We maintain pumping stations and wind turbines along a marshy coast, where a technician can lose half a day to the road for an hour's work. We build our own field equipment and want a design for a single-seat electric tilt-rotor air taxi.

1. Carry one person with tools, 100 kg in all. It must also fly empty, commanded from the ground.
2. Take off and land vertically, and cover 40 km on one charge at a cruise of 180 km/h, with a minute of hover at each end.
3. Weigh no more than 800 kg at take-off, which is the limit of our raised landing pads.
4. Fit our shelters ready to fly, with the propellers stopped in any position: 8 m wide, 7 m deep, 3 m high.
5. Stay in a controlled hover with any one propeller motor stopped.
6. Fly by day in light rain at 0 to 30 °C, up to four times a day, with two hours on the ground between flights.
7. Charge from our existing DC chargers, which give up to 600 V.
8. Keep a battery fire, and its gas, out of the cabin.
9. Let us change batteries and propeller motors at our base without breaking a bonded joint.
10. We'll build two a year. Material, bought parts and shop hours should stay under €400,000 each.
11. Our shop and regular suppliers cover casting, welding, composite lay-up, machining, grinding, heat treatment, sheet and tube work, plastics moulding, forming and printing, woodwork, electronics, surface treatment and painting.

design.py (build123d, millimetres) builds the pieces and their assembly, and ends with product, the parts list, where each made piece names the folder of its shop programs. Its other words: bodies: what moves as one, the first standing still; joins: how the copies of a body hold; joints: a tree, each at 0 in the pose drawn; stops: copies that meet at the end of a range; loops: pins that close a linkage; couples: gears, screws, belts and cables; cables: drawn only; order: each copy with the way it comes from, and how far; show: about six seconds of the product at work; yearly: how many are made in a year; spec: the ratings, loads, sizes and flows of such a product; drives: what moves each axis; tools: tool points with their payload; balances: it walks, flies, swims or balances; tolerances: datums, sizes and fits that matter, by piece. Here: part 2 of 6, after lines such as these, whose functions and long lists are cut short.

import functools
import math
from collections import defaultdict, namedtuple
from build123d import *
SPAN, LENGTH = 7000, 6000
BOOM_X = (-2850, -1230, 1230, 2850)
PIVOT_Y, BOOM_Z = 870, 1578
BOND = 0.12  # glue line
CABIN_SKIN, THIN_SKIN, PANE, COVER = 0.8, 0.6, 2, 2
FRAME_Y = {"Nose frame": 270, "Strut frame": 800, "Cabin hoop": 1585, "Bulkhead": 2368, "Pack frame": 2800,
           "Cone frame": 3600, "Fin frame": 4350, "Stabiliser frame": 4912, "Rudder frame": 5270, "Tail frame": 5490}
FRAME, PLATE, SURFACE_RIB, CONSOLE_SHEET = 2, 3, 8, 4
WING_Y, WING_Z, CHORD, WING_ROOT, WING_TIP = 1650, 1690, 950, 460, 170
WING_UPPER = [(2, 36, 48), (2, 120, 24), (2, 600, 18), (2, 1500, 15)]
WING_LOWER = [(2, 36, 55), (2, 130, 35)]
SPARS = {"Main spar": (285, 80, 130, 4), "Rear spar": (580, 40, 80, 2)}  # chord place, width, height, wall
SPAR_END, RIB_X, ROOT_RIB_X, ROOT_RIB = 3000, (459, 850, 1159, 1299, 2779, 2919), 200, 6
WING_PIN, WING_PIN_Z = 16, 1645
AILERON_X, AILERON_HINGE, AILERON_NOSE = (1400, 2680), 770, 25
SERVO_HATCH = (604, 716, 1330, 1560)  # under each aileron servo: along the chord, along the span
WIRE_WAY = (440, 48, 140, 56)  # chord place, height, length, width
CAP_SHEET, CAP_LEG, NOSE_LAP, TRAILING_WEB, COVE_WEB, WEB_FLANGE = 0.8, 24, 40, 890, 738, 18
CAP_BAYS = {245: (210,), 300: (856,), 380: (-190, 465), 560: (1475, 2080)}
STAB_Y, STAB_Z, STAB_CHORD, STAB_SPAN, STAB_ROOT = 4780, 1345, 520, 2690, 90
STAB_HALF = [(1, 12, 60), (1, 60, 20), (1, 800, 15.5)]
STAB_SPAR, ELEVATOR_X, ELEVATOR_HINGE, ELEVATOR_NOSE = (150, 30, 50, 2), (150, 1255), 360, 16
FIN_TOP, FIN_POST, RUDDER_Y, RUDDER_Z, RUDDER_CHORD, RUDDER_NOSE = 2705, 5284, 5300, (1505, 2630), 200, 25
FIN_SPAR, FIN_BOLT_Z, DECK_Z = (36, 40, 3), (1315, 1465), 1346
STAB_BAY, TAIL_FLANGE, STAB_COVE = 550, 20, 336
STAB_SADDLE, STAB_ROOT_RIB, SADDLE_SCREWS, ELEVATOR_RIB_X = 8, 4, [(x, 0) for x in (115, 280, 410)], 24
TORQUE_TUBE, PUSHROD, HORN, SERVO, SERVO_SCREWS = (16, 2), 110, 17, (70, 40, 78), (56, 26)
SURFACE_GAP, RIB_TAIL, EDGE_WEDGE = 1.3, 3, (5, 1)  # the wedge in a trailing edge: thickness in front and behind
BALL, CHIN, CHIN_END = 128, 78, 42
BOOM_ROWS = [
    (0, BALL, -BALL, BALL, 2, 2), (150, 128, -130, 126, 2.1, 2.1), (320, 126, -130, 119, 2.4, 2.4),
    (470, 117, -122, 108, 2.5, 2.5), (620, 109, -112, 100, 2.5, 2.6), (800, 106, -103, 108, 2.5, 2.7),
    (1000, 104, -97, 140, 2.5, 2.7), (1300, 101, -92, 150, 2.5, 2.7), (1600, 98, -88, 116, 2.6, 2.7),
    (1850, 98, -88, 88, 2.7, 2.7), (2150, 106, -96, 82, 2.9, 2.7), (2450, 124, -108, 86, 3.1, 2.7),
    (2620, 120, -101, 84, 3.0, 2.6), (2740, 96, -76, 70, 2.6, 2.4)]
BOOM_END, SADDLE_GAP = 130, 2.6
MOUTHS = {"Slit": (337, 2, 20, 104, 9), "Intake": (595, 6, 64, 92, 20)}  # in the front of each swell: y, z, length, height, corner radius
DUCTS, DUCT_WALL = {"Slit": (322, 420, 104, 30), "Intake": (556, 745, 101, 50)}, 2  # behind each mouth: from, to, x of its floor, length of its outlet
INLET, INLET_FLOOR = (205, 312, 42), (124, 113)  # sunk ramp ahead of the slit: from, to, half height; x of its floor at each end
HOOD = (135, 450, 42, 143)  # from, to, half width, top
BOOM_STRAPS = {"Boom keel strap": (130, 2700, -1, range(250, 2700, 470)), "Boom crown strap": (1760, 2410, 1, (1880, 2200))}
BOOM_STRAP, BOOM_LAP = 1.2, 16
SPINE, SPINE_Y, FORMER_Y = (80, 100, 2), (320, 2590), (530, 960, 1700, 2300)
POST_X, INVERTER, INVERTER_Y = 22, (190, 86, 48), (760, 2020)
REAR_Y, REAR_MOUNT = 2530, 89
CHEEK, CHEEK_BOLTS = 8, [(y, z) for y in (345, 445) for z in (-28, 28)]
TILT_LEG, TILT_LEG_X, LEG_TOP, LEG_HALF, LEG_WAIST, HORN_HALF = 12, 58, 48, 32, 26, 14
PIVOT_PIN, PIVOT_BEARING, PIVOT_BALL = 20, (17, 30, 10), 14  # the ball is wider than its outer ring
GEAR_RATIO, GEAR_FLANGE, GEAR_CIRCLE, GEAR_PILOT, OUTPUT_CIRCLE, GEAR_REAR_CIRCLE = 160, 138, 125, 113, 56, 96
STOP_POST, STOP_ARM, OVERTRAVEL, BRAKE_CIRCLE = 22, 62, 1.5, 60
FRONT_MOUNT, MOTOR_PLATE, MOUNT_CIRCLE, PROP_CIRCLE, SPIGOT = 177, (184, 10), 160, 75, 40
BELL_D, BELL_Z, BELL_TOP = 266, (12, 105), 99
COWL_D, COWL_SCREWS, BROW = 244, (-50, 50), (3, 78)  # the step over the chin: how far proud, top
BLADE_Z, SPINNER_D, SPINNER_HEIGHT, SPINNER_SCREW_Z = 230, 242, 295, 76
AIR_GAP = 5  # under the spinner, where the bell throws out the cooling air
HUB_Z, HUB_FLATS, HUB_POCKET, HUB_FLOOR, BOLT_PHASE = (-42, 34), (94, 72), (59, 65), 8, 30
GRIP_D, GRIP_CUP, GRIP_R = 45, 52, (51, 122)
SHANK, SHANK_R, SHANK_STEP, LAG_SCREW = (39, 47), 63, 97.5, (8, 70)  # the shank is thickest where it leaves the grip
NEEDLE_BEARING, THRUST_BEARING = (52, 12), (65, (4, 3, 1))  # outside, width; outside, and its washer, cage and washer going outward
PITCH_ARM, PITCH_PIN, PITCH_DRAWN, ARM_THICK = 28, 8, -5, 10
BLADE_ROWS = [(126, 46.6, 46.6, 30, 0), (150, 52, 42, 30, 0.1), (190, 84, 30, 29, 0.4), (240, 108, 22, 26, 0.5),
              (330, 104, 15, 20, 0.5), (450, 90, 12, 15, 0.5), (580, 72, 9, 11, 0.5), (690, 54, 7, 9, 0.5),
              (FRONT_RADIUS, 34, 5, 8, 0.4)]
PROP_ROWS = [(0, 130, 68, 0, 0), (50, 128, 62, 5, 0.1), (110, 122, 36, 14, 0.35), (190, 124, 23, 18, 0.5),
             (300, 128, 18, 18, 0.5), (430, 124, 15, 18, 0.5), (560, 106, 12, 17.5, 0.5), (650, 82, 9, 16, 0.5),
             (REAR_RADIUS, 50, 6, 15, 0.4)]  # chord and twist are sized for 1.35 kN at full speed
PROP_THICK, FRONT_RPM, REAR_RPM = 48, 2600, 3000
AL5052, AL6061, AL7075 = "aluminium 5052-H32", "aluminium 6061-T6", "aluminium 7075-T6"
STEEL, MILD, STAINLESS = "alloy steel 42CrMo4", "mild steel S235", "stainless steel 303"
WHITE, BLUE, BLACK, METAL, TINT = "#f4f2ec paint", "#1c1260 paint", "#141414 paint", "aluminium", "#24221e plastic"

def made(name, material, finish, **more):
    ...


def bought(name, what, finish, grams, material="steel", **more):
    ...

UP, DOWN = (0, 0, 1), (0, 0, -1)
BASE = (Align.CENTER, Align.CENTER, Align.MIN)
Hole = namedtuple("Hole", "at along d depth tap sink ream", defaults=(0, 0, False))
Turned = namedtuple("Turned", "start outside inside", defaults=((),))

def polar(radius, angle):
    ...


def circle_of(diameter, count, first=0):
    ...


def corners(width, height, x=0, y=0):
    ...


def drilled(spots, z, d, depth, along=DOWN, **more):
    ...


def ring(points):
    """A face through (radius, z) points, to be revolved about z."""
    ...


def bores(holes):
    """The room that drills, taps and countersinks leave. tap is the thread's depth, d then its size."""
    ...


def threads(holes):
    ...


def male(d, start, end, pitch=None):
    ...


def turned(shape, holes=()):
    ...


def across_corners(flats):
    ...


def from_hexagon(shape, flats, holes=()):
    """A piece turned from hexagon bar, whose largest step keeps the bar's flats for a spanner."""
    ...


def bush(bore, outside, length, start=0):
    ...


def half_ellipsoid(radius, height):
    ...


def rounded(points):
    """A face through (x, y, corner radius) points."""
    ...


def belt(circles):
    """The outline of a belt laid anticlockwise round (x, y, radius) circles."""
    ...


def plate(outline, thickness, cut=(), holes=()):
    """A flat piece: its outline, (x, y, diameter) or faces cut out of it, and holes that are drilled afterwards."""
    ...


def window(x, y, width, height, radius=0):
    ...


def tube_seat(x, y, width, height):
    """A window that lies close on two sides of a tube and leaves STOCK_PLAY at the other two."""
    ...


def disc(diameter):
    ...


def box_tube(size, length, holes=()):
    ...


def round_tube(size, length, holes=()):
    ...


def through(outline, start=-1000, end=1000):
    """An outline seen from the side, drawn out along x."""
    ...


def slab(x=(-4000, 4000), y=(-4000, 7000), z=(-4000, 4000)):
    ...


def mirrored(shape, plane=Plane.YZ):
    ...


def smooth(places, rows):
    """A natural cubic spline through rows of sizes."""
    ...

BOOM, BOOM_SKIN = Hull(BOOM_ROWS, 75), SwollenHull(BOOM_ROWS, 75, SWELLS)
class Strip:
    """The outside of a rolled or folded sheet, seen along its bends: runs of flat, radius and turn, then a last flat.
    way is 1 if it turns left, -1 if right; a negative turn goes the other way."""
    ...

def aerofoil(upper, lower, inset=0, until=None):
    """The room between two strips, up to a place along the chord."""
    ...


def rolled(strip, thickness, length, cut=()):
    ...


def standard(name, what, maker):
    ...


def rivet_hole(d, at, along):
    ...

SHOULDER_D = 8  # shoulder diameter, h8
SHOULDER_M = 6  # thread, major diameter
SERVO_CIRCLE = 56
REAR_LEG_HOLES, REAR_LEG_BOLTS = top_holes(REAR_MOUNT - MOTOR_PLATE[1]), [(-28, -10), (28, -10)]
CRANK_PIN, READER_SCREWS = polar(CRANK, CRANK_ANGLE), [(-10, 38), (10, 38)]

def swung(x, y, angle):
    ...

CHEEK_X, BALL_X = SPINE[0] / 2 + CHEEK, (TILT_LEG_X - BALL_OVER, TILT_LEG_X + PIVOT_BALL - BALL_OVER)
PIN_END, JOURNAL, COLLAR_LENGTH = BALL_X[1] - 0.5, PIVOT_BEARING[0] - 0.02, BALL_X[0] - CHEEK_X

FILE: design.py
PIVOT = Turned(-PIN_END, [(JOURNAL, 0.5 - CHEEK_X), (PIVOT_PIN - 0.02, -SPINE[0] / 2), (26, SPINE[0] / 2), (PIVOT_PIN - 0.02, CHEEK_X - 0.5), (JOURNAL, PIN_END)])
PIVOT_ENDS = [Hole((0, 0, side * PIN_END), (0, 0, -side), 8, 22, 17) for side in (-1, 1)]
COLLAR = Turned(0, [(25, COLLAR_LENGTH)], [(PIVOT_BEARING[0] + 0.05, COLLAR_LENGTH)])
POST_HEIGHT = TILT_LEG_X + TILT_LEG - CHEEK_X
POST_HOLE = drilled([(0, 0)], POST_HEIGHT, 10.2, POST_HEIGHT + 2)
SLEEVE = (14, 2.5), SPINE[0] - 2 * SPINE[2] - 0.2


@made("Pivot pin", STEEL, "blackened steel", threads=threads(PIVOT_ENDS))
def make_pivot_pin():
    return turned(PIVOT, PIVOT_ENDS)


@made("Pivot collar", STAINLESS, "stainless steel")
def make_pivot_collar():
    return turned(COLLAR)


@made("Stop post", STEEL, "blackened steel")
def make_stop_post():
    return plate(disc(STOP_POST), POST_HEIGHT, holes=POST_HOLE)


@made("Crush sleeve", AL6061, METAL)
def make_crush_sleeve():
    return round_tube(*SLEEVE)


bought("Tilt encoder ring", "magnetic encoder ring 44 x 17 on a steel hub", "blackened steel", 60)(
    lambda: turned(Turned(0, [(44, COLLAR_LENGTH - 0.6), (25, COLLAR_LENGTH)], [(PIVOT_BEARING[0], COLLAR_LENGTH)])))
bought("Tilt encoder reader", "absolute magnetic encoder head, 18 bit, 5 V", "zinc", 25)(
    lambda: plate(window(0, 33.3, 28, 22, 3), 5, [(x, y, 3.4) for x, y in READER_SCREWS]))

# The actuator is drawn along z from the gearhead's rear face.
GEARHEAD = f"strain wave gearbox 32, {GEAR_RATIO} to 1, sealed, with crossed roller bearing, 178 N m"
GEAR_CASE_HOLES = drilled(circle_of(GEAR_REAR_CIRCLE, 4, 45), 0, 5, 12, tap=12)
GEAR_OUTPUT_HOLES = drilled(circle_of(OUTPUT_CIRCLE, 4), -TILT_LEG_X, 8, 15, UP, tap=15)


@bought("Gearhead case", GEARHEAD, "grey steel", 1350, threads=threads(GEAR_CASE_HOLES))
def make_gearhead_case():
    shape = Turned(1 - TILT_LEG_X, [(GEAR_PILOT, -SPINE[0] / 2), (GEAR_FLANGE, -30), (110, 0)], [(82.1, -3), (60, 0)])
    return turned(shape, GEAR_CASE_HOLES + drilled(circle_of(GEAR_CIRCLE, 6), -30, 5.5, 11))


@bought("Gearhead flexspline", GEARHEAD, "steel", 650, threads=threads(GEAR_OUTPUT_HOLES))
def make_gearhead_flexspline():
    return turned(Turned(-TILT_LEG_X, [(82, -3.1)], [(26, -40), (79, -3.1)]), GEAR_OUTPUT_HOLES)


@bought("Gearhead wave generator", GEARHEAD, "steel", 250)
def make_gearhead_wave_generator():
    return turned(Turned(-22, [(32, -17), (78.9, -4), (32, -1)], [(14, -1)]))


HOUSING = Turned(-4, [(116, 6), (78, 50)], [(110.03, 0), (70.04, 30), (67, 39), (28.04, 47), (23, 50)])  # its lip centres it on the gearhead
BRAKE_SCREWS = circle_of(BRAKE_CIRCLE, 3, 30)
# The motor's leads are potted with silicone in the side hole, which is drawn bare
HOUSING_HOLES = ([Hole((0, 39, 34.5), (0, -1, 0), 9, 8)] + drilled(circle_of(GEAR_REAR_CIRCLE, 4, 45), 0, 5.5, 8, UP)
                 + drilled(BRAKE_SCREWS, 50, 4, 13, tap=13))
ROTOR_SHAFT = Turned(-22, [(13.96, -1), (20, 12), (39.96, 30), (44, 32), (16, 39), (12, 48), (9.96, 66)])
CRANK_HOLES = drilled(circle_of(OUTPUT_CIRCLE, 4), 0, 9, 14, UP, sink=17.92) + drilled([CRANK_PIN], 0, 10, 16, UP, tap=16)


@made("Actuator housing", AL6061, METAL, threads=threads(HOUSING_HOLES))
def make_actuator_housing():
    return turned(HOUSING, HOUSING_HOLES)


@made("Actuator shaft", STEEL, "blackened steel")
def make_actuator_shaft():
    return turned(ROTOR_SHAFT)


@made("Tilt crank", AL7075, METAL, threads=threads(CRANK_HOLES))
def make_tilt_crank():
    return plate(belt([(0, 0, 41), (*CRANK_PIN, HORN_HALF)]), TILT_LEG, [(0, 0, 26)], CRANK_HOLES)


TILT_MOTOR = "frameless torque motor 70 x 18, bore 40, 28 V, 1.25 N m, 3 peak, 0.38 N m/A, Hall sensors"
BRAKE = "spring-applied brake 2 N m, 28 V, bore 10, with flange"
bought("Tilt motor stator", TILT_MOTOR, "copper", 275)(lambda: turned(Turned(7, [(65, 12), (70, 30), (65, 35)], [(51, 35)])))
bought("Tilt motor rotor", TILT_MOTOR, "nickel", 112)(lambda: bush(40, 49.8, 18, 12))
bought("Tilt brake body", BRAKE, "zinc steel", 480)(
    lambda: turned(Turned(0, [(76, 32)], [(20, 4), (52, 10), (20, 32)]), drilled(BRAKE_SCREWS, 32, 4.3, 34)))
bought("Tilt brake disc", BRAKE, "black plastic", 53)(lambda: turned(Turned(1, [(18, 4.1), (50, 9.9), (18, 15)], [(10, 15)])))

# ---------------------------------------------------------------- variable-pitch hub, drawn from the blade plane but for the grips
SPACER_TOP = BLADE_Z + HUB_Z[0]
GUIDE = 53  # the spacer's bore, in which the crosshead's skirt slides
SPACER = Turned(BELL_Z[1], [(94, SPACER_TOP - 3), (90, SPACER_TOP), (57.96, SPACER_TOP + 4)], [(SPIGOT, BELL_Z[1] + 8), (GUIDE, SPACER_TOP + 4)])
SPACER_HOLES = drilled(circle_of(PROP_CIRCLE, 6), SPACER_TOP, 8.5, SPACER_TOP - BELL_Z[1] + 2)
HUB_PILOT, GRIP_SEAT, DRIVER_WAY = 58, NEEDLE_BEARING[0] - 0.045, 36  # the seat is R6, as a drawn cup wants in light alloy
HUB_HOLES = drilled(circle_of(PROP_CIRCLE, 6, BOLT_PHASE), HUB_Z[0] + HUB_FLOOR, 8.5, HUB_FLOOR + 2)
# The grip is a steel cup round the blade's shank, and the hardened track of two needle bearings that take the blade's bending.
# The shank is potted in it with epoxy, and drawn home by a lag screw along its axis, so no hole crosses the wood
JOURNAL_END = HUB_FLATS[0] + 0.3
GRIP = Turned(GRIP_R[0], [(GRIP_D, JOURNAL_END - 2), (GRIP_D - 0.6, JOURNAL_END), (GRIP_CUP, GRIP_R[1])],
              [(0, SHANK_R), (SHANK[0], SHANK_STEP), (SHANK[1], GRIP_R[1])])
ARM_SCREWS = circle_of(26, 4, 45)
GRIP_HOLES = (drilled(ARM_SCREWS, GRIP_R[0], 6, SHANK_R - GRIP_R[0] + 3, UP, tap=SHANK_R - GRIP_R[0] + 3)
              + drilled([(0, 0)], GRIP_R[0], LAG_SCREW[0] + 0.5, SHANK_R - GRIP_R[0] + 2, UP, sink=2 * LAG_SCREW[0] + 0.4))
ARM_PIN = (-PITCH_DRAWN, math.sqrt(PITCH_ARM ** 2 - PITCH_DRAWN ** 2))
ARM_HOLES = drilled([ARM_PIN], ARM_THICK, PITCH_PIN, ARM_THICK + 3, tap=ARM_THICK + 3)
PIN_FLATS, GROOVE = 12, PITCH_PIN / 2 + 0.04
ARM_STUD = Turned(-34, [(PITCH_PIN - 0.02, -5), (across_corners(PIN_FLATS), 0), (PITCH_PIN, ARM_THICK - 0.5)])
ARM_STUD_RELIEF = (6.4, 2)  # diameter, width
ARM_STUD_THREAD = male(PITCH_PIN, ARM_STUD_RELIEF[1], ARM_STUD.outside[-1][1])
CROSSHEAD = Turned(-58, [(GUIDE - 0.06, -9), (64, -GROOVE), (38, GROOVE), (64, 9)], [(48, -12), (26.04, 4), (21, 9)])
SERVO_NOSE = -MOTOR_PLATE[1]
ROD_SEAT = BLADE_Z + PITCH_DRAWN - 4
PITCH_ROD = Turned(SERVO_NOSE - 12, [(8, SERVO_NOSE), (12, ROD_SEAT), (9.99, ROD_SEAT + 6), (8, ROD_SEAT + 20)])
ROD_THREADS = male(8, PITCH_ROD.start, SERVO_NOSE - 2) + male(8, ROD_SEAT + 8, PITCH_ROD.outside[3][1])


def hexagon(flats, radius):
    """A hexagon whose three blade sides lie flats[0] from the centre and the others flats[1]."""
    half = (2 * flats[1] - flats[0]) / math.sqrt(3)
    return rounded([(*swung(flats[0], side * half, a), radius) for a in (0, 120, 240) for side in (-1, 1)])


@made("Hub", AL7075, METAL)
def make_hub():
    with BuildPart() as piece:
        with BuildSketch(Plane.XY.offset(HUB_Z[0])):
            add(hexagon(HUB_FLATS, 2))
            Circle(HUB_PILOT / 2, mode=Mode.SUBTRACT)
        extrude(amount=HUB_Z[1] - HUB_Z[0])
        with BuildSketch(Plane.XY.offset(HUB_Z[0] + HUB_FLOOR)):
            add(hexagon(HUB_POCKET, 8.5))
        extrude(amount=HUB_Z[1] - HUB_Z[0], mode=Mode.SUBTRACT)
        with PolarLocations(0, 3):  # each bearing seat faces a hole for the driver
            Cylinder(GRIP_SEAT / 2, HUB_FLATS[0] + 1, rotation=(0, 90, 0), align=BASE, mode=Mode.SUBTRACT)
            Cylinder(DRIVER_WAY / 2, HUB_FLATS[0], rotation=(0, -90, 0), align=BASE, mode=Mode.SUBTRACT)
        add(bores(HUB_HOLES), mode=Mode.SUBTRACT)
    return piece.part


@made("Hub spacer", AL6061, METAL)
def make_hub_spacer():
    return turned(SPACER, SPACER_HOLES)


@made("Blade grip", "case-hardening steel 16MnCr5", "steel", threads=threads(GRIP_HOLES))
def make_blade_grip():
    return turned(GRIP, GRIP_HOLES)


@made("Pitch arm", AL7075, METAL, threads=threads(ARM_HOLES))
def make_pitch_arm():
    """Carries the blade's pull to the thrust bearing."""
    return plate(belt([(0, 0, THRUST_BEARING[0] / 2), (*ARM_PIN, 8)]), ARM_THICK, [(x, y, 6.4) for x, y in ARM_SCREWS], ARM_HOLES)


@made("Pitch pin", STEEL, "blackened steel", threads=ARM_STUD_THREAD)
def make_pitch_pin():
    """Screwed into the arm from the hub's centre, so that spinning seats its collar."""
    neck, width = ARM_STUD_RELIEF
    with BuildPart() as piece:
        add(from_hexagon(ARM_STUD, PIN_FLATS))
        add(bush(neck, PIN_FLATS, width), mode=Mode.SUBTRACT)
    return piece.part


@made("Crosshead", "phosphor bronze", "bronze")
def make_crosshead():
    return turned(CROSSHEAD)


@made("Pitch rod", STAINLESS, "stainless steel", threads=ROD_THREADS)
def make_pitch_rod():
    return turned(PITCH_ROD)


PITCH_SERVO = "linear servo actuator 28 V, 1200 N, stroke 16, roller screw, self-locking, position feedback"
RAM_THREAD = [Hole((0, 0, SERVO_NOSE), DOWN, 8, 15, 15)]


@bought("Pitch servo case", PITCH_SERVO, "black plastic", 480, "aluminium")
def make_pitch_servo_case():
    face = -MOTOR_PLATE[1]
    shape = Turned(face - 82, [(46, face - 5), (68, face)], [(0, face - 48), (16.1, face)])
    return turned(shape, drilled(circle_of(SERVO_CIRCLE, 4, 45), face, 4.5, 6))


@bought("Pitch servo ram", PITCH_SERVO, "chrome", 50, threads=threads(RAM_THREAD))
def make_pitch_servo_ram():
    return turned(Turned(SERVO_NOSE - 46, [(16, SERVO_NOSE)]), RAM_THREAD)


def blade_body(rows, hand, count=26):
    """A loft through aerofoils along x. With hand 1 the leading edge is at +y, for turning anticlockwise."""
    sizes, wires = smooth([r[0] for r in rows], [r[1:] for r in rows]), []
    for k in range(count + 1):
        x = rows[0][0] + (rows[-1][0] - rows[0][0]) * k / count
        chord, thick, twist, taper = sizes(x)
        points = []
        for c, s in circle_of(2, 20, 90):
            y, z = swung(chord * (c - 0.3 * taper) / 2, thick / 2 * s * (1 + taper * c) / (1 + 0.4 * taper ** 2), twist)
            points.append(Vector(x, hand * y, z))
        wires.append(Wire([Edge.make_spline(points, periodic=True, parameters=list(range(21)))]))
    return Solid.make_loft(wires)


def propeller_body(hand):
    opposite = [(-radius, chord, thick, -twist, -taper) for radius, chord, thick, twist, taper in PROP_ROWS[:0:-1]]
    return blade_body(opposite + PROP_ROWS, hand, 40)


SHANK_END, SHANK_CONE = SHANK_R + 0.1, (101, 108, 12)  # the cone between its two sizes: from, to, radius of its blends
SHANK_HOLE = [Hole((SHANK_END, 0, 0), (1, 0, 0), 0.75 * LAG_SCREW[0], GRIP_R[0] + LAG_SCREW[1] + 2 - SHANK_R)]
PROP_HOLES = drilled(circle_of(PROP_CIRCLE, 6), PROP_THICK / 2, 8.5, PROP_THICK + 2)


def shank_section():
    (thin, thick), (start, end, blend), root = (d / 2 - 0.1 for d in SHANK), SHANK_CONE, BLADE_ROWS[0][0]
    return rounded([(SHANK_END, 0, 0), (root, 0, 0), (root, thick, 0), (end, thick, blend), (start, thin, blend), (SHANK_END, thin, 0)])


def blade(hand):
    with BuildPart() as piece:
        add(blade_body(BLADE_ROWS, hand))
        revolve(shank_section(), Axis.X)
        add(bores(SHANK_HOLE), mode=Mode.SUBTRACT)
    return piece.part


def propeller(hand):
    with BuildPart() as piece:
        add(propeller_body(hand))
        with Locations((0, 0, PROP_THICK), (0, 0, -PROP_THICK)):
            Box(400, 200, PROP_THICK, mode=Mode.SUBTRACT)
        Cylinder(SPIGOT / 2 + 0.1, 2 * PROP_THICK, mode=Mode.SUBTRACT)
        add(bores(PROP_HOLES), mode=Mode.SUBTRACT)
    return piece.part


HANDS = {1: "anticlockwise", -1: "clockwise"}


@made("Blade anticlockwise", "maple", BLACK)
def make_blade_anticlockwise():
    return blade(1)


@made("Blade clockwise", "maple", BLACK)
def make_blade_clockwise():
    return blade(-1)


@made("Lift propeller anticlockwise", "maple", BLACK)
def make_lift_propeller_anticlockwise():
    return propeller(1)


@made("Lift propeller clockwise", "maple", BLACK)
def make_lift_propeller_clockwise():
    return propeller(-1)


@made("Crush plate", AL7075, METAL)
def make_crush_plate():
    return plate(disc(96), 4, [(0, 0, SPIGOT), *[(x, y, 8.5) for x, y in circle_of(PROP_CIRCLE, 6)]])


# ---------------------------------------------------------------- spinner and cowl
GRIP_SLOT, SPINNER_BLADE_Z = GRIP_CUP + 4, BLADE_Z - BELL_Z[1]


def spinner_radius(z, inset=0):
    return (SPINNER_D / 2 - inset) * math.sqrt(1 - (z / (SPINNER_HEIGHT - inset)) ** 2)


def dome(inset):
    return half_ellipsoid(SPINNER_D / 2 - inset, SPINNER_HEIGHT - inset)


SPINNER_WALL, SPINNER_SEAT, SPINNER_SCREWS = 2.5, 116, [a + side * 22 for a in (0, 120, 240) for side in (-1, 1)]


def spinner_holes(radius, d, depth, way=-1):
    return [Hole((*polar(radius, a), SPINNER_SCREW_Z), (*polar(way, a), 0), d, depth) for a in SPINNER_SCREWS]


@made("Spinner", "PA12", BLUE)
def make_spinner():
    slot = through(belt([(0, SPINNER_BLADE_Z, GRIP_SLOT / 2), (0, -40, GRIP_SLOT / 2)]), 60, SPINNER_D)
    with BuildPart() as piece:
        add(dome(0))
        add([dome(SPINNER_WALL), slab(z=(-1, AIR_GAP))], mode=Mode.SUBTRACT)
        with PolarLocations(0, 3):
            add(slot, mode=Mode.SUBTRACT)
        add(bores(spinner_holes(SPINNER_SEAT + 1, 4.6, 8) + spinner_holes(SPINNER_SEAT, 9, 4, 1)), mode=Mode.SUBTRACT)
    return piece.part


@made("Spinner bulkhead", "PA12", BLUE)
def make_spinner_bulkhead():
    """Centres the spinner on the hub spacer; its three tongues close the slots under the grips."""
    top, half = SPACER_TOP - BELL_Z[1], GRIP_SLOT / 2 - 0.4
    rim = [(spinner_radius(z, SPINNER_WALL + 0.04), z) for z in (top, top - 7, top - 14, top - 21)]
    tongue = (dome(0) - dome(2 * SPINNER_WALL)) & slab((60, SPINNER_D), (-half, half), (AIR_GAP, SPINNER_BLADE_Z - 8))
    tongue -= through(disc(GRIP_SLOT).moved(Pos(0, SPINNER_BLADE_Z)), 60, SPINNER_D)
    with BuildPart() as piece:
        revolve(ring([(45.1, top - 3), (45.1, top), *rim, (111, top - 21), (108, top - 3)]), Axis.Z)
        with PolarLocations(0, 3):
            add(tongue)
        with Locations([Rot(0, 0, angle) * Pos(106, 0, top - 10) for angle in SPINNER_SCREWS]):
            Box(12, 14, 18)
        add(bores(spinner_holes(SPINNER_SEAT, 3.3, 18)), mode=Mode.SUBTRACT)
    return piece.part


COWL_SEAT, COWL_SCREW_Z = MOTOR_PLATE[0] / 2 + 4, FRONT_MOUNT - MOTOR_PLATE[1] / 2
COWL_SWEEP, COWL_LAND = BALL + 4.5, 1.4  # the radius that the lower edge keeps round the ball, and the flat left on that edge


@made("Cowl left", "PA12", WHITE)
def make_cowl_left():
    """Half of the nacelle's shell; its lower edge rides round the ball of the boom."""
    top = FRONT_MOUNT + BELL_Z[0] - 2
    with BuildPart() as piece:
        Cylinder(COWL_D / 2, top, align=BASE)
        Cylinder(COWL_D / 2 - COVER, top, align=BASE, mode=Mode.SUBTRACT)
        add(bush(COWL_D - COVER, COWL_D + 2 * BROW[0], BROW[1]) & slab((-CHIN, CHIN), (-COWL_D, 0)))
        for angle in COWL_SCREWS:
            with BuildSketch(Plane((*polar(MOTOR_PLATE[0] / 2, angle), COWL_SCREW_Z - 1.5), x_dir=UP, z_dir=(*polar(1, angle), 0))):
                RectangleRounded(12.6, 14, 2)
            extrude(amount=(COWL_D - MOTOR_PLATE[0]) / 2 - 1)
        add(slab(x=(0.2, COWL_D)), mode=Mode.INTERSECT)
        with BuildSketch(Plane.XY):
            Circle(COWL_SWEEP)
            Rectangle(2 * COWL_SWEEP, COWL_D, align=(Align.CENTER, Align.MIN))
            Rectangle(COWL_D, 2 * COWL_D, align=(Align.MAX, Align.CENTER), mode=Mode.INTERSECT)
        revolve(axis=Axis.Y, mode=Mode.SUBTRACT)
        for start, radius in ((0, COWL_D / 2 + BROW[0]), (CHIN, COWL_D / 2)):
            add(slab((start, COWL_D), z=(0, math.sqrt(COWL_SWEEP ** 2 - (radius - COWL_LAND) ** 2))), mode=Mode.SUBTRACT)
        add(bores([Hole((*polar(COWL_SEAT, a), COWL_SCREW_Z), (*polar(way, a), 0), d, 30)
                   for a in COWL_SCREWS for way, d in ((1, 8), (-1, 4.5))]), mode=Mode.SUBTRACT)
    return piece.part


@made("Cowl right", "PA12", WHITE)
def make_cowl_right():
    return mirrored(make_cowl_left())


def sector(start, end, half_width):
    """A wedge about the tilt axis; the angles count from straight aft, upward."""
    fan = [(*polar(3 * BALL, start + (end - start) * k / 4), 0) for k in range(5)]
    return through(rounded([(0, 0, 0), *fan]), -half_width, half_width)


@made("Chin visor", "PA12", "#e4e2dc paint")
def make_chin_visor():
    """Closes the slot in the boom's nose while the nacelle stands up."""
    with BuildPart() as piece:
        Sphere(BALL - 4, rotation=(0, 90, 0))
        Sphere(BALL - 6.5, rotation=(0, 90, 0), mode=Mode.SUBTRACT)
        add(sector(152, 183 + CHIN_END, CHIN + 4), mode=Mode.INTERSECT)
        for x in (-TILT_LEG_X - TILT_LEG, TILT_LEG_X):
            add(slab((x, x + TILT_LEG), (-BALL, -LEG_WAIST - BOND), (8, 44)) & Solid.make_sphere(BALL - 5))
    return piece.part


# ---------------------------------------------------------------- booms, drawn from the tilt pivot
WING_ABOVE = WING_Z - BOOM_Z
POST_Y = [WING_Y + place - PIVOT_Y for place, *_ in SPARS.values()]
INVERTER_SCREWS = corners(INVERTER[0] - 14, INVERTER[1] - 16)
SPINE_BOLTS = CHEEK_BOLTS + [(REAR_Y + y, z) for y, z in REAR_LEG_BOLTS]
# The spine lies along its own z, with its y down.
SPINE_HOLES = ([Hole((SPINE[0] / 2, -z, y), (-1, 0, 0), 9, SPINE[0] + 2) for y, z in SPINE_BOLTS]
               + [rivet_hole(4, (SPINE[0] / 2, -z, y + at), (-1, 0, 0)) for at in INVERTER_Y for y, z in INVERTER_SCREWS]
               + [Hole((side * POST_X, way * SPINE[1] / 2, y), (0, -way, 0), d, 4) for y in POST_Y for side in (-1, 1) for way, d in ((-1, 16.5), (1, 11))])
SPINE_HOLES = [h._replace(at=(*h.at[:2], h.at[2] - SPINE_Y[0])) for h in SPINE_HOLES]
POST = Turned(SPINE[2] - SPINE[1] / 2, [(16, SPINE[1] / 2), (28, WING_ABOVE)], [(11, WING_ABOVE)])


@made("Boom spine", AL6061, METAL)
def make_boom_spine():
    return box_tube(SPINE, SPINE_Y[1] - SPINE_Y[0], SPINE_HOLES)


@made("Saddle post", AL6061, METAL)
def make_saddle_post():
    return turned(POST)


def former(y):
    outline = BOOM.frame(y, FRAME, THIN_SKIN + BOND)
    ways = [window(side * 64, 0, 30, 64, 12) for side in (-1, 1)]
    straps = [BOOM.strap_notch(y, FRAME, way, BOOM_LAP, THIN_SKIN + BOND + BOOM_STRAP, 4 * BALL) for start, end, way, _ in BOOM_STRAPS.values() if start < y < end]
    return plate(outline, FRAME, [tube_seat(0, 0, *SPINE[:2]), window(0, WING_ABOVE + 48, 300, 100), *ways, *straps])


for number, place in enumerate(FORMER_Y, 1):
    made(f"Boom former {number}", AL6061, METAL)(functools.partial(former, place))

BLOCK, NOSE_SCREW_Y = (18, 16, 10), 12
SHELL_SCREW_Y = [y + FRAME + BLOCK[1] / 2 for y in FORMER_Y]


def shell_screw(y):
    """Where a screw bears on the widest line of the left shell, and the way out from there."""
    along = (BOOM.surface(y + 1, 0) - BOOM.surface(y - 1, 0)).normalized()
    return BOOM.surface(y, 0), Vector(along.Y, -along.X)


def block_hole(y):
    at, way = shell_screw(y)
    return [Hole(tuple(at - way * THIN_SKIN + Vector(0, 0, BLOCK[2] / 2)), tuple(-way), 4, 15, 12)]


def shell_block(y):
    """Bonded to a former; the shells are screwed to these, and come off for service"""
    at, way = shell_screw(y)
    ends = -BLOCK[1] / 2, BLOCK[1] / 2
    outer = [(at.X - (THIN_SKIN + BOND / 2 + way.Y * end) / way.X, y + end, 1) for end in ends]
    return plate(rounded(outer + [(at.X - BLOCK[0], y + end, 1) for end in ends[::-1]]), BLOCK[2], holes=block_hole(y))


for number, place in enumerate(SHELL_SCREW_Y, 1):
    made(f"Shell block {number}", AL6061, METAL, threads=threads(block_hole(place)))(functools.partial(shell_block, place))

BOOM_SHELL, SHELL_HOLES = (0, BOOM_ROWS[-1][0]), [(y, 0, 4.6) for y in (NOSE_SCREW_Y, *SHELL_SCREW_Y)]
# Notches in the crown, seen from the side: for the nacelle's yoke and for the rear motor
YOKE_NOTCH = [(-10, 100.5, 0), (62, 100.5, 20), (100, 119, 0), (100, 140, 0), (-10, 140, 0)]
MOTOR_NOTCH = [(REAR_Y + y, z, radius) for y, z, radius in ((-104, 100, 0), (-104, 80, 0), (-45, 70, 60), (45, 69, 60), (96, 80, 0), (96, 100, 0))]


def inlet_outline(more=0):
    start, end, half = INLET
    return rounded([(start - 3 * more, 0, 4 + more), (end + more, -half - 1.4 * more, 4), (end + more, half + 1.4 * more, 4)])


@functools.cache
def boom_shell():
    with BuildPart() as piece:
        add(BOOM_SKIN.skin(*BOOM_SHELL, THIN_SKIN))
        add(slab(y=(WING_Y - PIVOT_Y, REAR_Y), z=(WING_ABOVE - SADDLE_GAP, 300)), mode=Mode.SUBTRACT)
        add([through(outline, 60) for outline in (inlet_outline(), *(window(*hole) for hole in MOUTHS.values()))], mode=Mode.SUBTRACT)
        add([through(rounded(notch)) for notch in (YOKE_NOTCH, MOTOR_NOTCH)], mode=Mode.SUBTRACT)
        add([through(disc(d).moved(Pos(y, z) * Rot(0, 0, 45)), 60) for y, z, d in SHELL_HOLES], mode=Mode.SUBTRACT)
    return piece.part


def seam_screws(name):
    """Where the screws through the left shell into a strap bear, and the way out from there."""
    *_, way, places = BOOM_STRAPS[name]
    return [(BOOM.surface(y, angle := BOOM.beside_seam(BOOM_LAP / 2, y, way)), BOOM.normal(y, angle)) for y in places]


def seam_holes(names, d):
    return [Hole(tuple(at + way), tuple(-way), d, 5) for name in names for at, way in seam_screws(name)]


@made("Boom shell left", AL5052, WHITE, inside="#181818 paint")
def make_boom_shell_left():
    with BuildPart() as piece:
        add(boom_shell())
        add(bores(seam_holes(BOOM_STRAPS, 3.2)), mode=Mode.SUBTRACT)
    return piece.part


@made("Boom shell right", AL5052, WHITE, inside="#181818 paint")
def make_boom_shell_right():
    return mirrored(boom_shell())


def boom_strap(name):
    """Bonded in the right shell; the left one is screwed to it."""
    with BuildPart() as piece:
        add(BOOM.strap(*BOOM_STRAPS[name][:3], BOOM_LAP, THIN_SKIN + BOND, BOOM_STRAP))
        add(bores(seam_holes([name], 2.3)), mode=Mode.SUBTRACT)
    return piece.part


for strap_name in BOOM_STRAPS:
    made(strap_name, AL5052, METAL)(functools.partial(boom_strap, strap_name))


@made("Inlet ramp left", "PA12", WHITE)
def make_inlet_ramp_left():
    """Bonded behind the shell's three-cornered opening; it leads the air into the slit."""
    (start, end, _), (front, rear) = INLET, INLET_FLOOR
    slope = Vector(rear - front, end - start).normalized()
    floor = Plane((front, start, 0), z_dir=(slope.Y, -slope.X, 0))
    with BuildPart() as piece:
        add(through(inlet_outline(8), 90, 2 * BALL))
        add(BOOM_SKIN.half(start - 60, end + 40, THIN_SKIN + BOND), mode=Mode.INTERSECT)
        split(bisect_by=floor.offset(-COVER))
        add(split(through(inlet_outline(), 90, 2 * BALL), floor, mode=Mode.PRIVATE), mode=Mode.SUBTRACT)
    return piece.part


@made("Inlet ramp right", "PA12", WHITE)
def make_inlet_ramp_right():
    return mirrored(make_inlet_ramp_left())


@made("Boom nose", "PA12", WHITE)
def make_boom_nose():
    lip = BALL - THIN_SKIN - BOND
    with BuildPart() as piece:
        with BuildSketch():
            Circle(BALL)
            Circle(BALL - 2.5, mode=Mode.SUBTRACT)
            Rectangle(BALL, BALL, align=Align.MAX, mode=Mode.INTERSECT)
            Polygon((-lip, 0), (2.5 - BALL, 0), (2.5 - BALL, 14), (0.3 - lip, 14), align=None)
        revolve(axis=Axis.Y)
        add(sector(60, 180 + CHIN_END, CHIN), mode=Mode.SUBTRACT)
        for side in (-1, 1):
            add(slab(sorted((side * (BALL - 16), side * (lip - 0.2))), (0, 2 * NOSE_SCREW_Y - 4), (-7, 7)))
            add(bores([Hole((side * BALL, NOSE_SCREW_Y, 0), (-side, 0, 0), 3.3, 18)]), mode=Mode.SUBTRACT)
    return piece.part


def end_cap(hull, y, length, skin, fullness):
    """A dome that closes a hull at y, with a lip inside the skin; length is negative at the front."""
    _, bottom, top, *_ = hull.sizes(y ** hull.power)
    centre, way = Vector(0, y, (bottom + top) / 2), math.copysign(1, length)

    def dome_of(inset, reach):
        wires = []
        for k in range(10):
            share = 1 - (1 - 0.104 * k) ** 2
            size = math.sqrt(1 - share) * (1 + fullness * share)
            wires.append(hull.loop(lambda a: centre + (hull.point(y, a, inset) - centre) * size + Vector(0, reach * share, 0)))
        return Solid.make_loft(wires)

    outer, inner = (hull.loop(functools.partial(hull.point, y, inset=skin + d)) for d in (BOND, 2.4))
    with BuildPart() as piece:
        add(dome_of(0, length))
        add(dome_of(skin + 2, length - 3 * way), mode=Mode.SUBTRACT)
        extrude(Face(outer, [inner]), 12, dir=(0, -way, 0))
    return piece.part


@made("Boom end", "PA12", WHITE)
def make_boom_end():
    return end_cap(BOOM, BOOM_SHELL[1], BOOM_END, THIN_SKIN, 0.15)


def duct(name):
    """A tray bonded inside the shell behind a mouth; it turns the air inward through an outlet at its rear end."""
    (start, end, floor, outlet), (_, z, _, height, _) = DUCTS[name], MOUTHS[name]
    with BuildPart() as piece:
        add(through(window((start + end) / 2, z, end - start, height + 4 + 2 * DUCT_WALL, 4), floor, 2 * BALL))
        add(through(window((start + end) / 2, z, end - start - 2 * DUCT_WALL, height + 4, 2), floor + DUCT_WALL, 2 * BALL), mode=Mode.SUBTRACT)
        add(through(window(end - outlet / 2 - 3 * DUCT_WALL, z, outlet, height - 4, 6)), mode=Mode.SUBTRACT)
        add(BOOM_SKIN.half(start - 40, end + 40, THIN_SKIN + BOND), mode=Mode.INTERSECT)
    return piece.part


for duct_name, duct_finish in zip(DUCTS, (WHITE, BLACK)):
    left_duct = made(f"{duct_name} duct left", "PA12", duct_finish)(functools.partial(duct, duct_name))
    made(f"{duct_name} duct right", "PA12", duct_finish)(lambda maker=left_duct: mirrored(maker()))


@made("Boom strip", "PA12", BLACK)
def make_boom_strip():
    start, end, half, top = HOOD
    with BuildPart() as piece:
        with BuildSketch(Plane.XY.offset(top)):
            with Locations((0, (start + end) / 2)):
                RectangleRounded(2 * half, end - start, 20)
        extrude(amount=-60)
        fillet(piece.edges().group_by(Axis.Z)[-1], 6)
        extrude(window(0, (start + end) / 2, 2 * half - 10, end - start - 10, 15), top - 3, mode=Mode.SUBTRACT)
        add(BOOM_SKIN.solid(start - 40, end + 40, -BOND), mode=Mode.SUBTRACT)
    return piece.part


@bought("Inverter", "silicon carbide motor inverter 600 V, 110 A peak, resolver input, two CAN ports, with heat sink and two 28 V fans, 0.12 K/W",
        "black anodised aluminium", 1400, "aluminium")
def make_inverter():
    """The fans blow onto the fins, which lie between the two terminal housings."""
    (length, width, height), fan, deep = INVERTER, 60, 15
    with BuildPart() as piece:
        add(plate(window(0, 0, length, width, 5), 4, [(x, y, 4.6) for x, y in INVERTER_SCREWS]))
        Box(length - 30, width - 4, height - deep, align=BASE)
        with Locations((0, 0, deep)), GridLocations(6, 0, 20, 1):
            Box(4, width, height, align=BASE, mode=Mode.SUBTRACT)
        with BuildSketch(Plane.XY.offset(height - deep)):
            with GridLocations(fan + 1, 0, 2, 1):
                RectangleRounded(fan, fan, 4)
                Circle(fan / 2 - 1.5, mode=Mode.SUBTRACT)
                Circle(13)
                Rectangle(fan - 2, 3)
                Rectangle(3, fan - 2)
        extrude(amount=deep)
    return piece.part

# ---------------------------------------------------------------- wing: x along the chord, y up from the underside, z along the span
NOSE_HEIGHT = -(Strip((0, 0), -90, 1, WING_LOWER, 1).edges()[-1] @ 0).Y
UPPER = Strip((0, NOSE_HEIGHT), 90, -1, WING_UPPER, until=CHORD)
LOWER = Strip((0, NOSE_HEIGHT), -90, 1, WING_LOWER, until=CHORD)
PANEL_END, HINGE_HEIGHT = SPAN / 2 - WING_TIP, AILERON_NOSE + 0.5
PANELS = {"centre": (-WING_ROOT + 0.1, WING_ROOT - 0.1), "left": (WING_ROOT + 0.1, PANEL_END), "right": (-PANEL_END, -WING_ROOT - 0.1)}
LUG_HALF, CABLE_DROP = (66, 50), 46


def wing_skin(strip, panel):
    start, end = PANELS[panel]
    bays = [sorted(side * (x + way * SURFACE_GAP) - start for x, way in zip(AILERON_X, (-1, 1))) for side in (-1, 1)]
    cut = [slab((AILERON_HINGE - 12, CHORD + 10), z=bay) for bay in bays]
    if strip is LOWER:
        holes = [(place, x + side * POST_X, 11) for x in BOOM_X for side in (-1, 1) for place, *_ in SPARS.values()]
        holes += [(WIRE_WAY[0], x + side * CABLE_DROP, 40) for x in BOOM_X for side in (-1, 1)] + [(WIRE_WAY[0], 0, 150)]
        cut += bores([Hole((place, -1, x - start), (0, 1, 0), d, 3) for place, x, d in holes])
        cut += [slab(SERVO_HATCH[:2], (-1, 2), sorted(side * x - start for x in SERVO_HATCH[2:])) for side in (-1, 1)]
        for (place, *_), half in zip(SPARS.values(), LUG_HALF):
            cut += [slab((place - half - 1, place + half + 1), (-1, 2), (x - start - 4, x - start + 4)) for x in (-ROOT_RIB_X - 3, ROOT_RIB_X + 3)]
    return rolled(strip, THIN_SKIN, end - start, cut)


for side_name, side_strip in (("Upper", UPPER), ("Lower", LOWER)):
    for panel_name in PANELS:
        made(f"{side_name} skin {panel_name}", AL5052, WHITE)(functools.partial(wing_skin, side_strip, panel_name))


HATCH_SIZE, HATCH_STRIP = (SERVO_HATCH[1] - SERVO_HATCH[0], SERVO_HATCH[3] - SERVO_HATCH[2]), 4
HATCH_SCREWS = corners(HATCH_SIZE[0] - 30, HATCH_SIZE[1] - 16)
STRIP_HOLES = drilled([(x, -8) for x, y in HATCH_SCREWS if y > 0], HATCH_STRIP, 4, HATCH_STRIP + 3, tap=HATCH_STRIP + 3)
made("Hatch strip", AL6061, METAL, threads=threads(STRIP_HOLES))(lambda: plate(window(0, 0, HATCH_SIZE[0] - 2, 32, 3), HATCH_STRIP, holes=STRIP_HOLES))
made("Servo hatch", AL5052, WHITE)(lambda: plate(window(0, 0, HATCH_SIZE[0] - 1, HATCH_SIZE[1] - 1, 2), THIN_SKIN, [(x, y, 4.5) for x, y in HATCH_SCREWS]))


def spar_holes(name):
    height = SPARS[name][2]
    return [Hole((0, height / 2, SPAR_END + x + side * POST_X), (0, -1, 0), 18, height + 2) for x in BOOM_X for side in (-1, 1)]


def insert(name):
    """A flanged bush through the spar, tapped for a boom bolt."""
    height = SPARS[name][2]
    return Turned(0.1, [(17.9, height), (26, height + 2)]), [Hole((0, 0, 0.1), UP, 10, 32, 25)]


for spar_name in SPARS:
    made(spar_name, AL6061, METAL)(functools.partial(box_tube, SPARS[spar_name][1:], 2 * SPAR_END, spar_holes(spar_name)))
    made(f"{spar_name} insert", AL7075, METAL, threads=threads(insert(spar_name)[1]))(functools.partial(turned, *insert(spar_name)))


def servo_openings(x, y, way=-1):
    """The seat of the servo for a hinge bush at x, y, ahead of it if way is -1."""
    screws = corners(*SERVO_SCREWS, x + way * (PUSHROD + 5), y)
    return [(x + way * PUSHROD, y, 23), *[(*p, 4.5) for p in screws]]


def bush_seat(x, y):
    return drilled([(x, y)], PLATE, 18, PLATE + 2, ream=True)


def wing_rib(thickness=FRAME, until=TRAILING_WEB - WEB_FLANGE - 4, cut=(), holes=(), lugs=False):
    with BuildSketch() as outline:
        add(aerofoil(UPPER, LOWER, THIN_SKIN + BOND, until))
        for (place, *_), half in zip(SPARS.values(), LUG_HALF if lugs else ()):
            add(rounded([(place - half, 10, 0), (place - half, -8, 0), (place - 22, -68, 16), (place + 22, -68, 16), (place + half, -8, 0), (place + half, 10, 0)]))
    # The root ribs slide along the spars; the others drop over them, and their open slots are dressed to fit
    spars = [tube_seat(place, THIN_SKIN + height / 2, width, height) if lugs else window(place, THIN_SKIN + 0.1, width + 0.2, 2 * height)
             for place, width, height, _ in SPARS.values()]
    light = [(90, 62, 66), (180, 68, 84), window(*WIRE_WAY, 26), window(0, NOSE_HEIGHT, 22, 100)]  # the last makes room for the nose strip
    return plate(outline.sketch, thickness, [*spars, *light, *cut], holes)


AILERON_SEAT = bush_seat(AILERON_HINGE, HINGE_HEIGHT)
WING_PIN_SEATS = drilled([(place, WING_PIN_Z - WING_Z) for place, *_ in SPARS.values()], ROOT_RIB, WING_PIN, ROOT_RIB + 2, ream=True, sink=17)
made("Wing rib", AL6061, METAL)(lambda: wing_rib(cut=[(665, 38, 48), (745, 28, 32)]))
made("Short wing rib", AL6061, METAL)(lambda: wing_rib(until=COVE_WEB - WEB_FLANGE - 4, cut=[(665, 38, 48)]))
made("Aileron hinge rib", AL6061, METAL)(lambda: wing_rib(PLATE, CHORD - 30, servo_openings(AILERON_HINGE, HINGE_HEIGHT), AILERON_SEAT))
made("Root rib", AL7075, METAL)(lambda: wing_rib(ROOT_RIB, AILERON_HINGE, [(690, 35, 42)], WING_PIN_SEATS, lugs=True))
WING_SHIM, WING_PIN_FLATS = 1, 24
LUGS = 2 * ROOT_RIB + WING_SHIM
PIN = Turned(-LUGS - 18, [(12, 0.3 - LUGS), (WING_PIN - 0.02, 0), (across_corners(WING_PIN_FLATS), 8)])
PIN_THREAD = male(12, PIN.start, PIN.outside[0][1] - 2.7)
standard("Washer M12", "ISO7089 M12", lambda: plate(disc(24), 2.5, [(0, 0, 13)]))


@made("Wing pin", STEEL, "blackened steel", threads=PIN_THREAD)
def make_wing_pin():
    return from_hexagon(PIN, WING_PIN_FLATS)


def under_upper_skin(place, skin=UPPER):
    edge = next(edge for edge in skin.edges(THIN_SKIN + BOND) if (edge @ 1).X > place)
    return edge.intersect(Axis((place, 0, 0), (0, 1, 0)))[0].center()


def corner_cut(radius, turn):
    return radius * math.tan(math.radians(abs(turn) / 2))


def hanging_strip(free, corner, foot, flange=0):
    """A flange under the upper skin, from its free edge to the corner, and a web down to the height foot.
    There it may turn into a second flange, aft if flange is positive."""
    start, end, radius = under_upper_skin(free), under_upper_skin(corner), 2
    heading, way = math.degrees(math.atan2((end - start).Y, (end - start).X)), 1 if free > corner else -1
    turn = (way * (-90 - heading)) % 360
    runs, web = [((end - start).length - corner_cut(radius, turn), radius, turn)], end.Y - foot - corner_cut(radius, turn)
    if not flange:
        return Strip(start, heading, way, runs, web)
    outside = flange * way > 0
    bend = (radius, 90) if outside else (radius - CAP_SHEET, -90)
    return Strip(start, heading, way, runs + [(web - radius, *bend)], abs(flange) - radius)


def spar_cap(name):
    """An angle that joins the upper skin to the spar's front face."""
    place, width, height, _ = SPARS[name]
    face = place - width / 2 - CAP_SHEET - BOND / 2
    return hanging_strip(face + CAP_LEG, face, height - CAP_LEG)


NOSE_RADIUS, NOSE_STRIPS = WING_UPPER[0][1] - THIN_SKIN - BOND, 3
NOSE_START = Vector(WING_UPPER[0][1], NOSE_HEIGHT - 2) + Vector(polar(NOSE_RADIUS, 180 + NOSE_LAP)) - Vector(polar(1, 90 + NOSE_LAP))
NOSE_STRIP = Strip(NOSE_START, 90 + NOSE_LAP, -1, [(flat, NOSE_RADIUS, NOSE_LAP) for flat in (1, 4)], 1)
TRAILING_STRIP = hanging_strip(TRAILING_WEB - WEB_FLANGE, TRAILING_WEB, THIN_SKIN + BOND, WEB_FLANGE)
COVE_STRIP = hanging_strip(COVE_WEB - WEB_FLANGE, COVE_WEB, THIN_SKIN + BOND, -WEB_FLANGE)
HINGE_RIBS, STRIP_END = (AILERON_X[0] - SURFACE_GAP - PLATE, AILERON_X[1] + SURFACE_GAP + PLATE), PANEL_END - FRAME - 1
# Folded and rolled sheet inside the wing: section, thickness, length
WING_STRIPS = {"Nose strip": (NOSE_STRIP, THIN_SKIN, 2 * STRIP_END / NOSE_STRIPS - 1), "Cove web": (COVE_STRIP, CAP_SHEET, AILERON_X[1] - AILERON_X[0]),
               "Inner trailing web": (TRAILING_STRIP, CAP_SHEET, HINGE_RIBS[0] - 1.5), "Outer trailing web": (TRAILING_STRIP, CAP_SHEET, STRIP_END - HINGE_RIBS[1] - 1),
               **{f"{name} cap {length}": (spar_cap(name), CAP_SHEET, length) for name in SPARS for length in CAP_BAYS}}
for strip_name, strip_sizes in WING_STRIPS.items():
    made(strip_name, AL5052, METAL)(functools.partial(rolled, *strip_sizes))

# The printed tips let radio waves through, so the receivers and radios stand on the last ribs
TIP_UNITS = [("Satellite receiver", WIRE_WAY[0], 58), ("Radio", 200, 68)]


@made("Tip rib", AL6061, METAL)
def make_tip_rib():
    light = [(90, 62, 66), (320, 68, 96), (550, 50, 64), (665, 38, 48), (745, 28, 32)]
    return plate(aerofoil(UPPER, LOWER, THIN_SKIN + BOND, CHORD - 30), FRAME, [*light, *unit_holes(TIP_UNITS), (*TIP_UNITS[0][1:], 8)])


TIP_SCALES = [(0, 1, 1), (0.35, 0.985, 0.93), (0.65, 0.94, 0.75), (0.88, 0.87, 0.46), (1, 0.78, 0.14)]  # place, chord, thickness


def tip(upper, lower, length, part, parts):
    """One printed part of a rounded tip along z, from the points of its root section. Split to suit the printer"""
    front, rear = upper[0][0], upper[-1][0]
    centre = front + 0.55 * (rear - front)

    def body(pairs, reach, start=0):
        wires = []
        for share, along, across in TIP_SCALES:
            top, bottom = ([(centre + (a[0] - centre) * along, (a[1] + b[1] + (a[1] - b[1]) * across) / 2, start + share * (reach - start))
                            for a, b in (pair[::way] for pair in pairs)] for way in (1, -1))
            points = top[::-1] + bottom[1:]
            wires.append(Wire([Edge.make_spline(points, parameters=list(range(len(points)))), Edge.make_line(points[-1], points[0])]))
        return Solid.make_loft(wires)

    outside = list(zip(upper, lower))
    shifts = [(3 - 9 * (a[0] - front) / (rear - front), a, b) for a, b in outside if a[1] - b[1] > 14]
    inside = [((front + 3.5, upper[0][1]),) * 2] + [((a[0] + d, a[1] - 2.5), (b[0] + d, b[1] + 2.5)) for d, a, b in shifts]
    step = (rear - front) / parts
    with BuildPart() as piece:
        add(body(outside, length))
        add(body(inside, length - 25, -0.5), mode=Mode.SUBTRACT)
        add(slab((front + step * part - (part == 0), front + step * (part + 1) + (part == parts - 1))), mode=Mode.INTERSECT)
    return piece.part


def sampled(strip, count=16):
    line = Wire(strip.edges())
    return [tuple(line @ ((k / count) ** 1.8))[:2] for k in range(count + 1)]


TIP_PARTS = ("front", "middle", "rear")
for number, part_name in enumerate(TIP_PARTS):
    left_tip = made(f"Wing tip {part_name} left", "PA12", WHITE)(lambda k=number: tip(sampled(UPPER), sampled(LOWER), WING_TIP, k, 3))
    made(f"Wing tip {part_name} right", "PA12", WHITE)(lambda maker=left_tip: mirrored(maker(), Plane.XY))

# ---------------------------------------------------------------- control surfaces: hinged about z, trailing edge at +x
Surface = namedtuple("Surface", "nose chord length")
SURFACES = {"Aileron": Surface(AILERON_NOSE, CHORD - AILERON_HINGE, AILERON_X[1] - AILERON_X[0]),
            "Elevator": Surface(ELEVATOR_NOSE, STAB_CHORD - ELEVATOR_HINGE, ELEVATOR_X[1] - ELEVATOR_X[0]),
            "Rudder": Surface(RUDDER_NOSE, RUDDER_CHORD, RUDDER_Z[1] - RUDDER_Z[0])}


def wedge(surface):
    return math.degrees(math.asin((surface.nose - 1) / surface.chord))


def surface_strip(surface):
    angle, flat = wedge(surface), math.sqrt(surface.chord ** 2 - surface.nose ** 2)
    start = Vector(polar(surface.nose, angle - 90)) + Vector(polar(flat, angle))
    return Strip(start, 180 + angle, -1, [(flat, surface.nose, 180 + 2 * angle)], flat)


def surface_rib(surface):
    radius = surface.nose - THIN_SKIN - BOND
    reach = (radius - RIB_TAIL) / math.sin(math.radians(wedge(surface)))
    return plate(belt([(0, 0, radius), (reach, 0, RIB_TAIL)]), SURFACE_RIB, [(0, 0, TORQUE_TUBE[0] + 0.15)])


def edge_wedge(surface):
    """The corners of the bevelled strip that both sides of the skin are bonded to at the trailing edge"""
    run, rise = polar(1, wedge(surface))
    upper = [((surface.nose - THIN_SKIN - BOND - thick / 2 * run) / rise, thick / 2) for thick in EDGE_WEDGE]
    return [(x, -y) for x, y in upper] + upper[::-1]


for surface_name, one in SURFACES.items():
    made(f"{surface_name} skin", AL5052, WHITE)(lambda s=one: rolled(surface_strip(s), THIN_SKIN, s.length))
    made(f"{surface_name} rib", AL6061, METAL)(functools.partial(surface_rib, one))
    made(f"{surface_name} trailing edge", AL6061, METAL)(lambda s=one: plate(rounded([(*p, 0) for p in edge_wedge(s)]), s.length))

# The linkage is drawn from the face of its rib, with the servo toward +x
HORN_Z, HORN_THICK, HORN_EYE, CROSS_PIN, TUBE_OVER = 8.3, 12, 6.5, 5, 22
CROSS_PIN_Z = HORN_Z + HORN_THICK / 2
HORN_HOLES = (drilled([(0, HORN)], HORN_THICK, SHOULDER_M, HORN_THICK + 3, tap=HORN_THICK + 3)
              + drilled([(0, 0)], HORN_THICK, TORQUE_TUBE[0], HORN_THICK + 2, ream=True) + [Hole((12, 0, HORN_THICK / 2), (-1, 0, 0), CROSS_PIN, 26, ream=True)])
STAB_END = ELEVATOR_X[1] + SURFACE_GAP + PLATE
FIN_END = RUDDER_Z[1] + SURFACE_GAP + PLATE
RUDDER_FACE = DECK_Z - 2 * PLATE  # the rudder's linkage hangs under its deck, facing the hatch
TUBES = {"Aileron": (-SURFACES["Aileron"].length - 2 * (SURFACE_GAP + PLATE) - 7, TUBE_OVER),
         "Elevator": (-STAB_END - 7 - ELEVATOR_RIB_X, STAB_END + 7 - ELEVATOR_RIB_X), "Rudder": (RUDDER_FACE - FIN_END - 7, TUBE_OVER)}
GROUND_TUBE = (TORQUE_TUBE[0] - 0.06, TORQUE_TUBE[1] - 0.03)  # ground centreless, to slide through horns and bushes


def tube_holes(name):
    return [Hole((TORQUE_TUBE[0] / 2, 0, CROSS_PIN_Z - TUBES[name][0]), (-1, 0, 0), CROSS_PIN, TORQUE_TUBE[0] + 2, ream=True)]


for surface_name, (low, high) in TUBES.items():
    made(f"{surface_name} tube", AL7075, METAL)(functools.partial(round_tube, GROUND_TUBE, high - low, tube_holes(surface_name)))


@made("Horn", "steel C45", "blackened steel", threads=threads(HORN_HOLES))
def make_horn():
    return plate(belt([(0, 0, 12), (0, HORN, HORN_EYE)]), HORN_THICK, holes=HORN_HOLES)


PUSHROD_THICK = 8
PUSHROD_HOLES = drilled([(0, 0), (PUSHROD, 0)], PUSHROD_THICK, SHOULDER_D + 0.05, PUSHROD_THICK + 2, ream=True)


@made("Pushrod", AL7075, METAL)
def make_pushrod():
    return plate(belt([(0, 0, HORN_EYE), (PUSHROD, 0, HORN_EYE)]), PUSHROD_THICK, holes=PUSHROD_HOLES)


SERVO_UNIT = "geared brushless servo 28 V, 20 N m, 40 peak, position feedback, CAN"
SERVO_HOLES = drilled(corners(*SERVO_SCREWS, 5), -PLATE, 4, 10, tap=10)


@bought("Servo case", SERVO_UNIT, "black anodised aluminium", 560, "aluminium", threads=threads(SERVO_HOLES))
def make_servo_case():
    with BuildPart() as piece:
        with BuildSketch(Plane.XY.offset(-PLATE)):
            with Locations((5, 0)):
                RectangleRounded(*SERVO[:2], 4)
        extrude(amount=-SERVO[2])
        Cylinder(11, 2 * PLATE + 2)
        Cylinder(TORQUE_TUBE[0] / 2 + 0.03, 40, mode=Mode.SUBTRACT)
        add(bores(SERVO_HOLES), mode=Mode.SUBTRACT)
    return piece.part


@bought("Servo shaft", SERVO_UNIT, "steel", 40)
def make_servo_shaft():
    return turned(Turned(-19.9, [(TORQUE_TUBE[0], TUBE_OVER)]), [Hole((TORQUE_TUBE[0] / 2, 0, CROSS_PIN_Z), (-1, 0, 0), CROSS_PIN, TORQUE_TUBE[0] + 2)])


# ---------------------------------------------------------------- stabiliser and fin
STAB_UPPER = Strip((0, 0), 90, -1, STAB_HALF, until=STAB_CHORD)
STAB_LOWER = Strip((0, 0), -90, 1, STAB_HALF, until=STAB_CHORD)
STAB_SEAT = bush_seat(ELEVATOR_HINGE, 0)


def stabiliser_skin(strip):
    bay = slab((ELEVATOR_HINGE - 7, STAB_CHORD + 10), z=(ELEVATOR_X[0] - SURFACE_GAP - STAB_ROOT, STAB_SPAN))
    return rolled(strip, THIN_SKIN, STAB_END - STAB_ROOT, [bay])


def stabiliser_rib(thickness, until, cut, holes=()):
    spar = tube_seat(STAB_SPAR[0], 0, *STAB_SPAR[1:3])
    return plate(aerofoil(STAB_UPPER, STAB_LOWER, THIN_SKIN + BOND, until), thickness, [spar, (80, 0, 36), *cut], holes)


made("Stabiliser skin A", AL5052, WHITE)(lambda: stabiliser_skin(STAB_UPPER))  # upper left and lower right
made("Stabiliser skin B", AL5052, WHITE)(lambda: stabiliser_skin(STAB_LOWER))
made("Stabiliser spar", AL6061, METAL)(lambda: box_tube(STAB_SPAR[1:], 2 * STAB_END))
made("Stabiliser hinge rib", AL6061, METAL)(lambda: stabiliser_rib(PLATE, STAB_CHORD - 30, [(220, 0, 38), (290, 0, 28)], STAB_SEAT))
made("Short stabiliser rib", AL6061, METAL)(lambda: stabiliser_rib(FRAME, STAB_COVE - TAIL_FLANGE - 2, [(220, 0, 38), (280, 0, 28), window(0, 0, 60, 100)]))
TUBE_WAY = (ELEVATOR_HINGE, 0, TORQUE_TUBE[0] + 4)
made("Stabiliser root rib", AL6061, METAL)(lambda: stabiliser_rib(STAB_ROOT_RIB, STAB_CHORD - 40, [(220, 0, 38), TUBE_WAY, *[(x, y, 6.4) for x, y in SADDLE_SCREWS]]))
SADDLE_HOLES, SADDLE_TABS = drilled(SADDLE_SCREWS, STAB_SADDLE, 6, STAB_SADDLE + 3, tap=STAB_SADDLE + 3), {"Stabiliser frame": 70, "Rudder frame": 30}


@made("Stabiliser saddle", AL7075, METAL, threads=threads(SADDLE_HOLES))
def make_stabiliser_saddle():
    """Grips the spar, is screwed to the root rib, and takes their twist by two tabs to two frames"""
    front, rear = STAB_SPAR[0] - STAB_SPAR[1] / 2 + 0.05, FRAME_Y["Rudder frame"] - STAB_Y - 0.05
    first, second = (high / 2 - 0.1 for high in SADDLE_TABS.values())
    half = [(front - 35, first, 8), (front, first, 0), (front, 50, 2), (front + 60, 50, 40), (rear, 35, 2), (rear, second, 0), (rear + 10, second, 2)]
    outline = rounded([(x, -y, r) for x, y, r in half] + half[::-1])
    return plate(outline, STAB_SADDLE, [tube_seat(STAB_SPAR[0], 0, *STAB_SPAR[1:3]), (222, 0, 64), (318, 0, 36), (448, 0, 40), TUBE_WAY], SADDLE_HOLES)


ELEVATOR_SERVO_RIB = rounded([(STAB_SPAR[0] - 12, -32, 3), (ELEVATOR_HINGE + 20, -32, 12), (ELEVATOR_HINGE + 20, 32, 12), (STAB_SPAR[0] - 12, 32, 3)])


@made("Elevator servo rib", AL6061, METAL)
def make_elevator_servo_rib():
    spar = tube_seat(STAB_SPAR[0], 0, *STAB_SPAR[1:3])
    return plate(ELEVATOR_SERVO_RIB, PLATE, [spar, *servo_openings(ELEVATOR_HINGE, 0)], STAB_SEAT)


def channel(start, corner):
    """Two flanges under the skins of a symmetrical section, and the web between them; the points are those of the upper flange."""
    heading, way, radius = math.degrees(math.atan2((corner - start).Y, (corner - start).X)), 1 if start.X > corner.X else -1, 2
    turn = (way * (-90 - heading)) % 360
    flange = (corner - start).length - corner_cut(radius, turn)
    return Strip(start, heading, way, [(flange, radius, turn), (2 * (corner.Y - corner_cut(radius, turn)), radius, turn)], flange)


def stabiliser_channel(web, flange):
    return channel(under_upper_skin(web + flange, STAB_UPPER), under_upper_skin(web, STAB_UPPER))


def stabiliser_nose():
    """Laps both skins from the inside, round the first two bends of each."""
    inset = THIN_SKIN + BOND
    (_, nose, nose_turn), (between, shoulder, shoulder_turn), (lap, *_) = STAB_HALF
    runs = [(lap, shoulder - inset, shoulder_turn), (between, nose - inset, nose_turn), (2 * STAB_HALF[0][0], nose - inset, nose_turn),
            (between, shoulder - inset, shoulder_turn)]
    return Strip(STAB_LOWER.edges(inset)[4] @ 1, 90 + nose_turn + shoulder_turn, -1, runs, lap)


# The spar channel lies between the ribs; the others run past the short rib. Section, thickness, length, where each begins
STAB_BAYS = (ELEVATOR_X[0] + 0.5, sum(ELEVATOR_X) / 2 + FRAME + 1)
STAB_RUN = (STAB_BAYS[1] + STAB_BAY - STAB_BAYS[0], STAB_BAYS[:1])
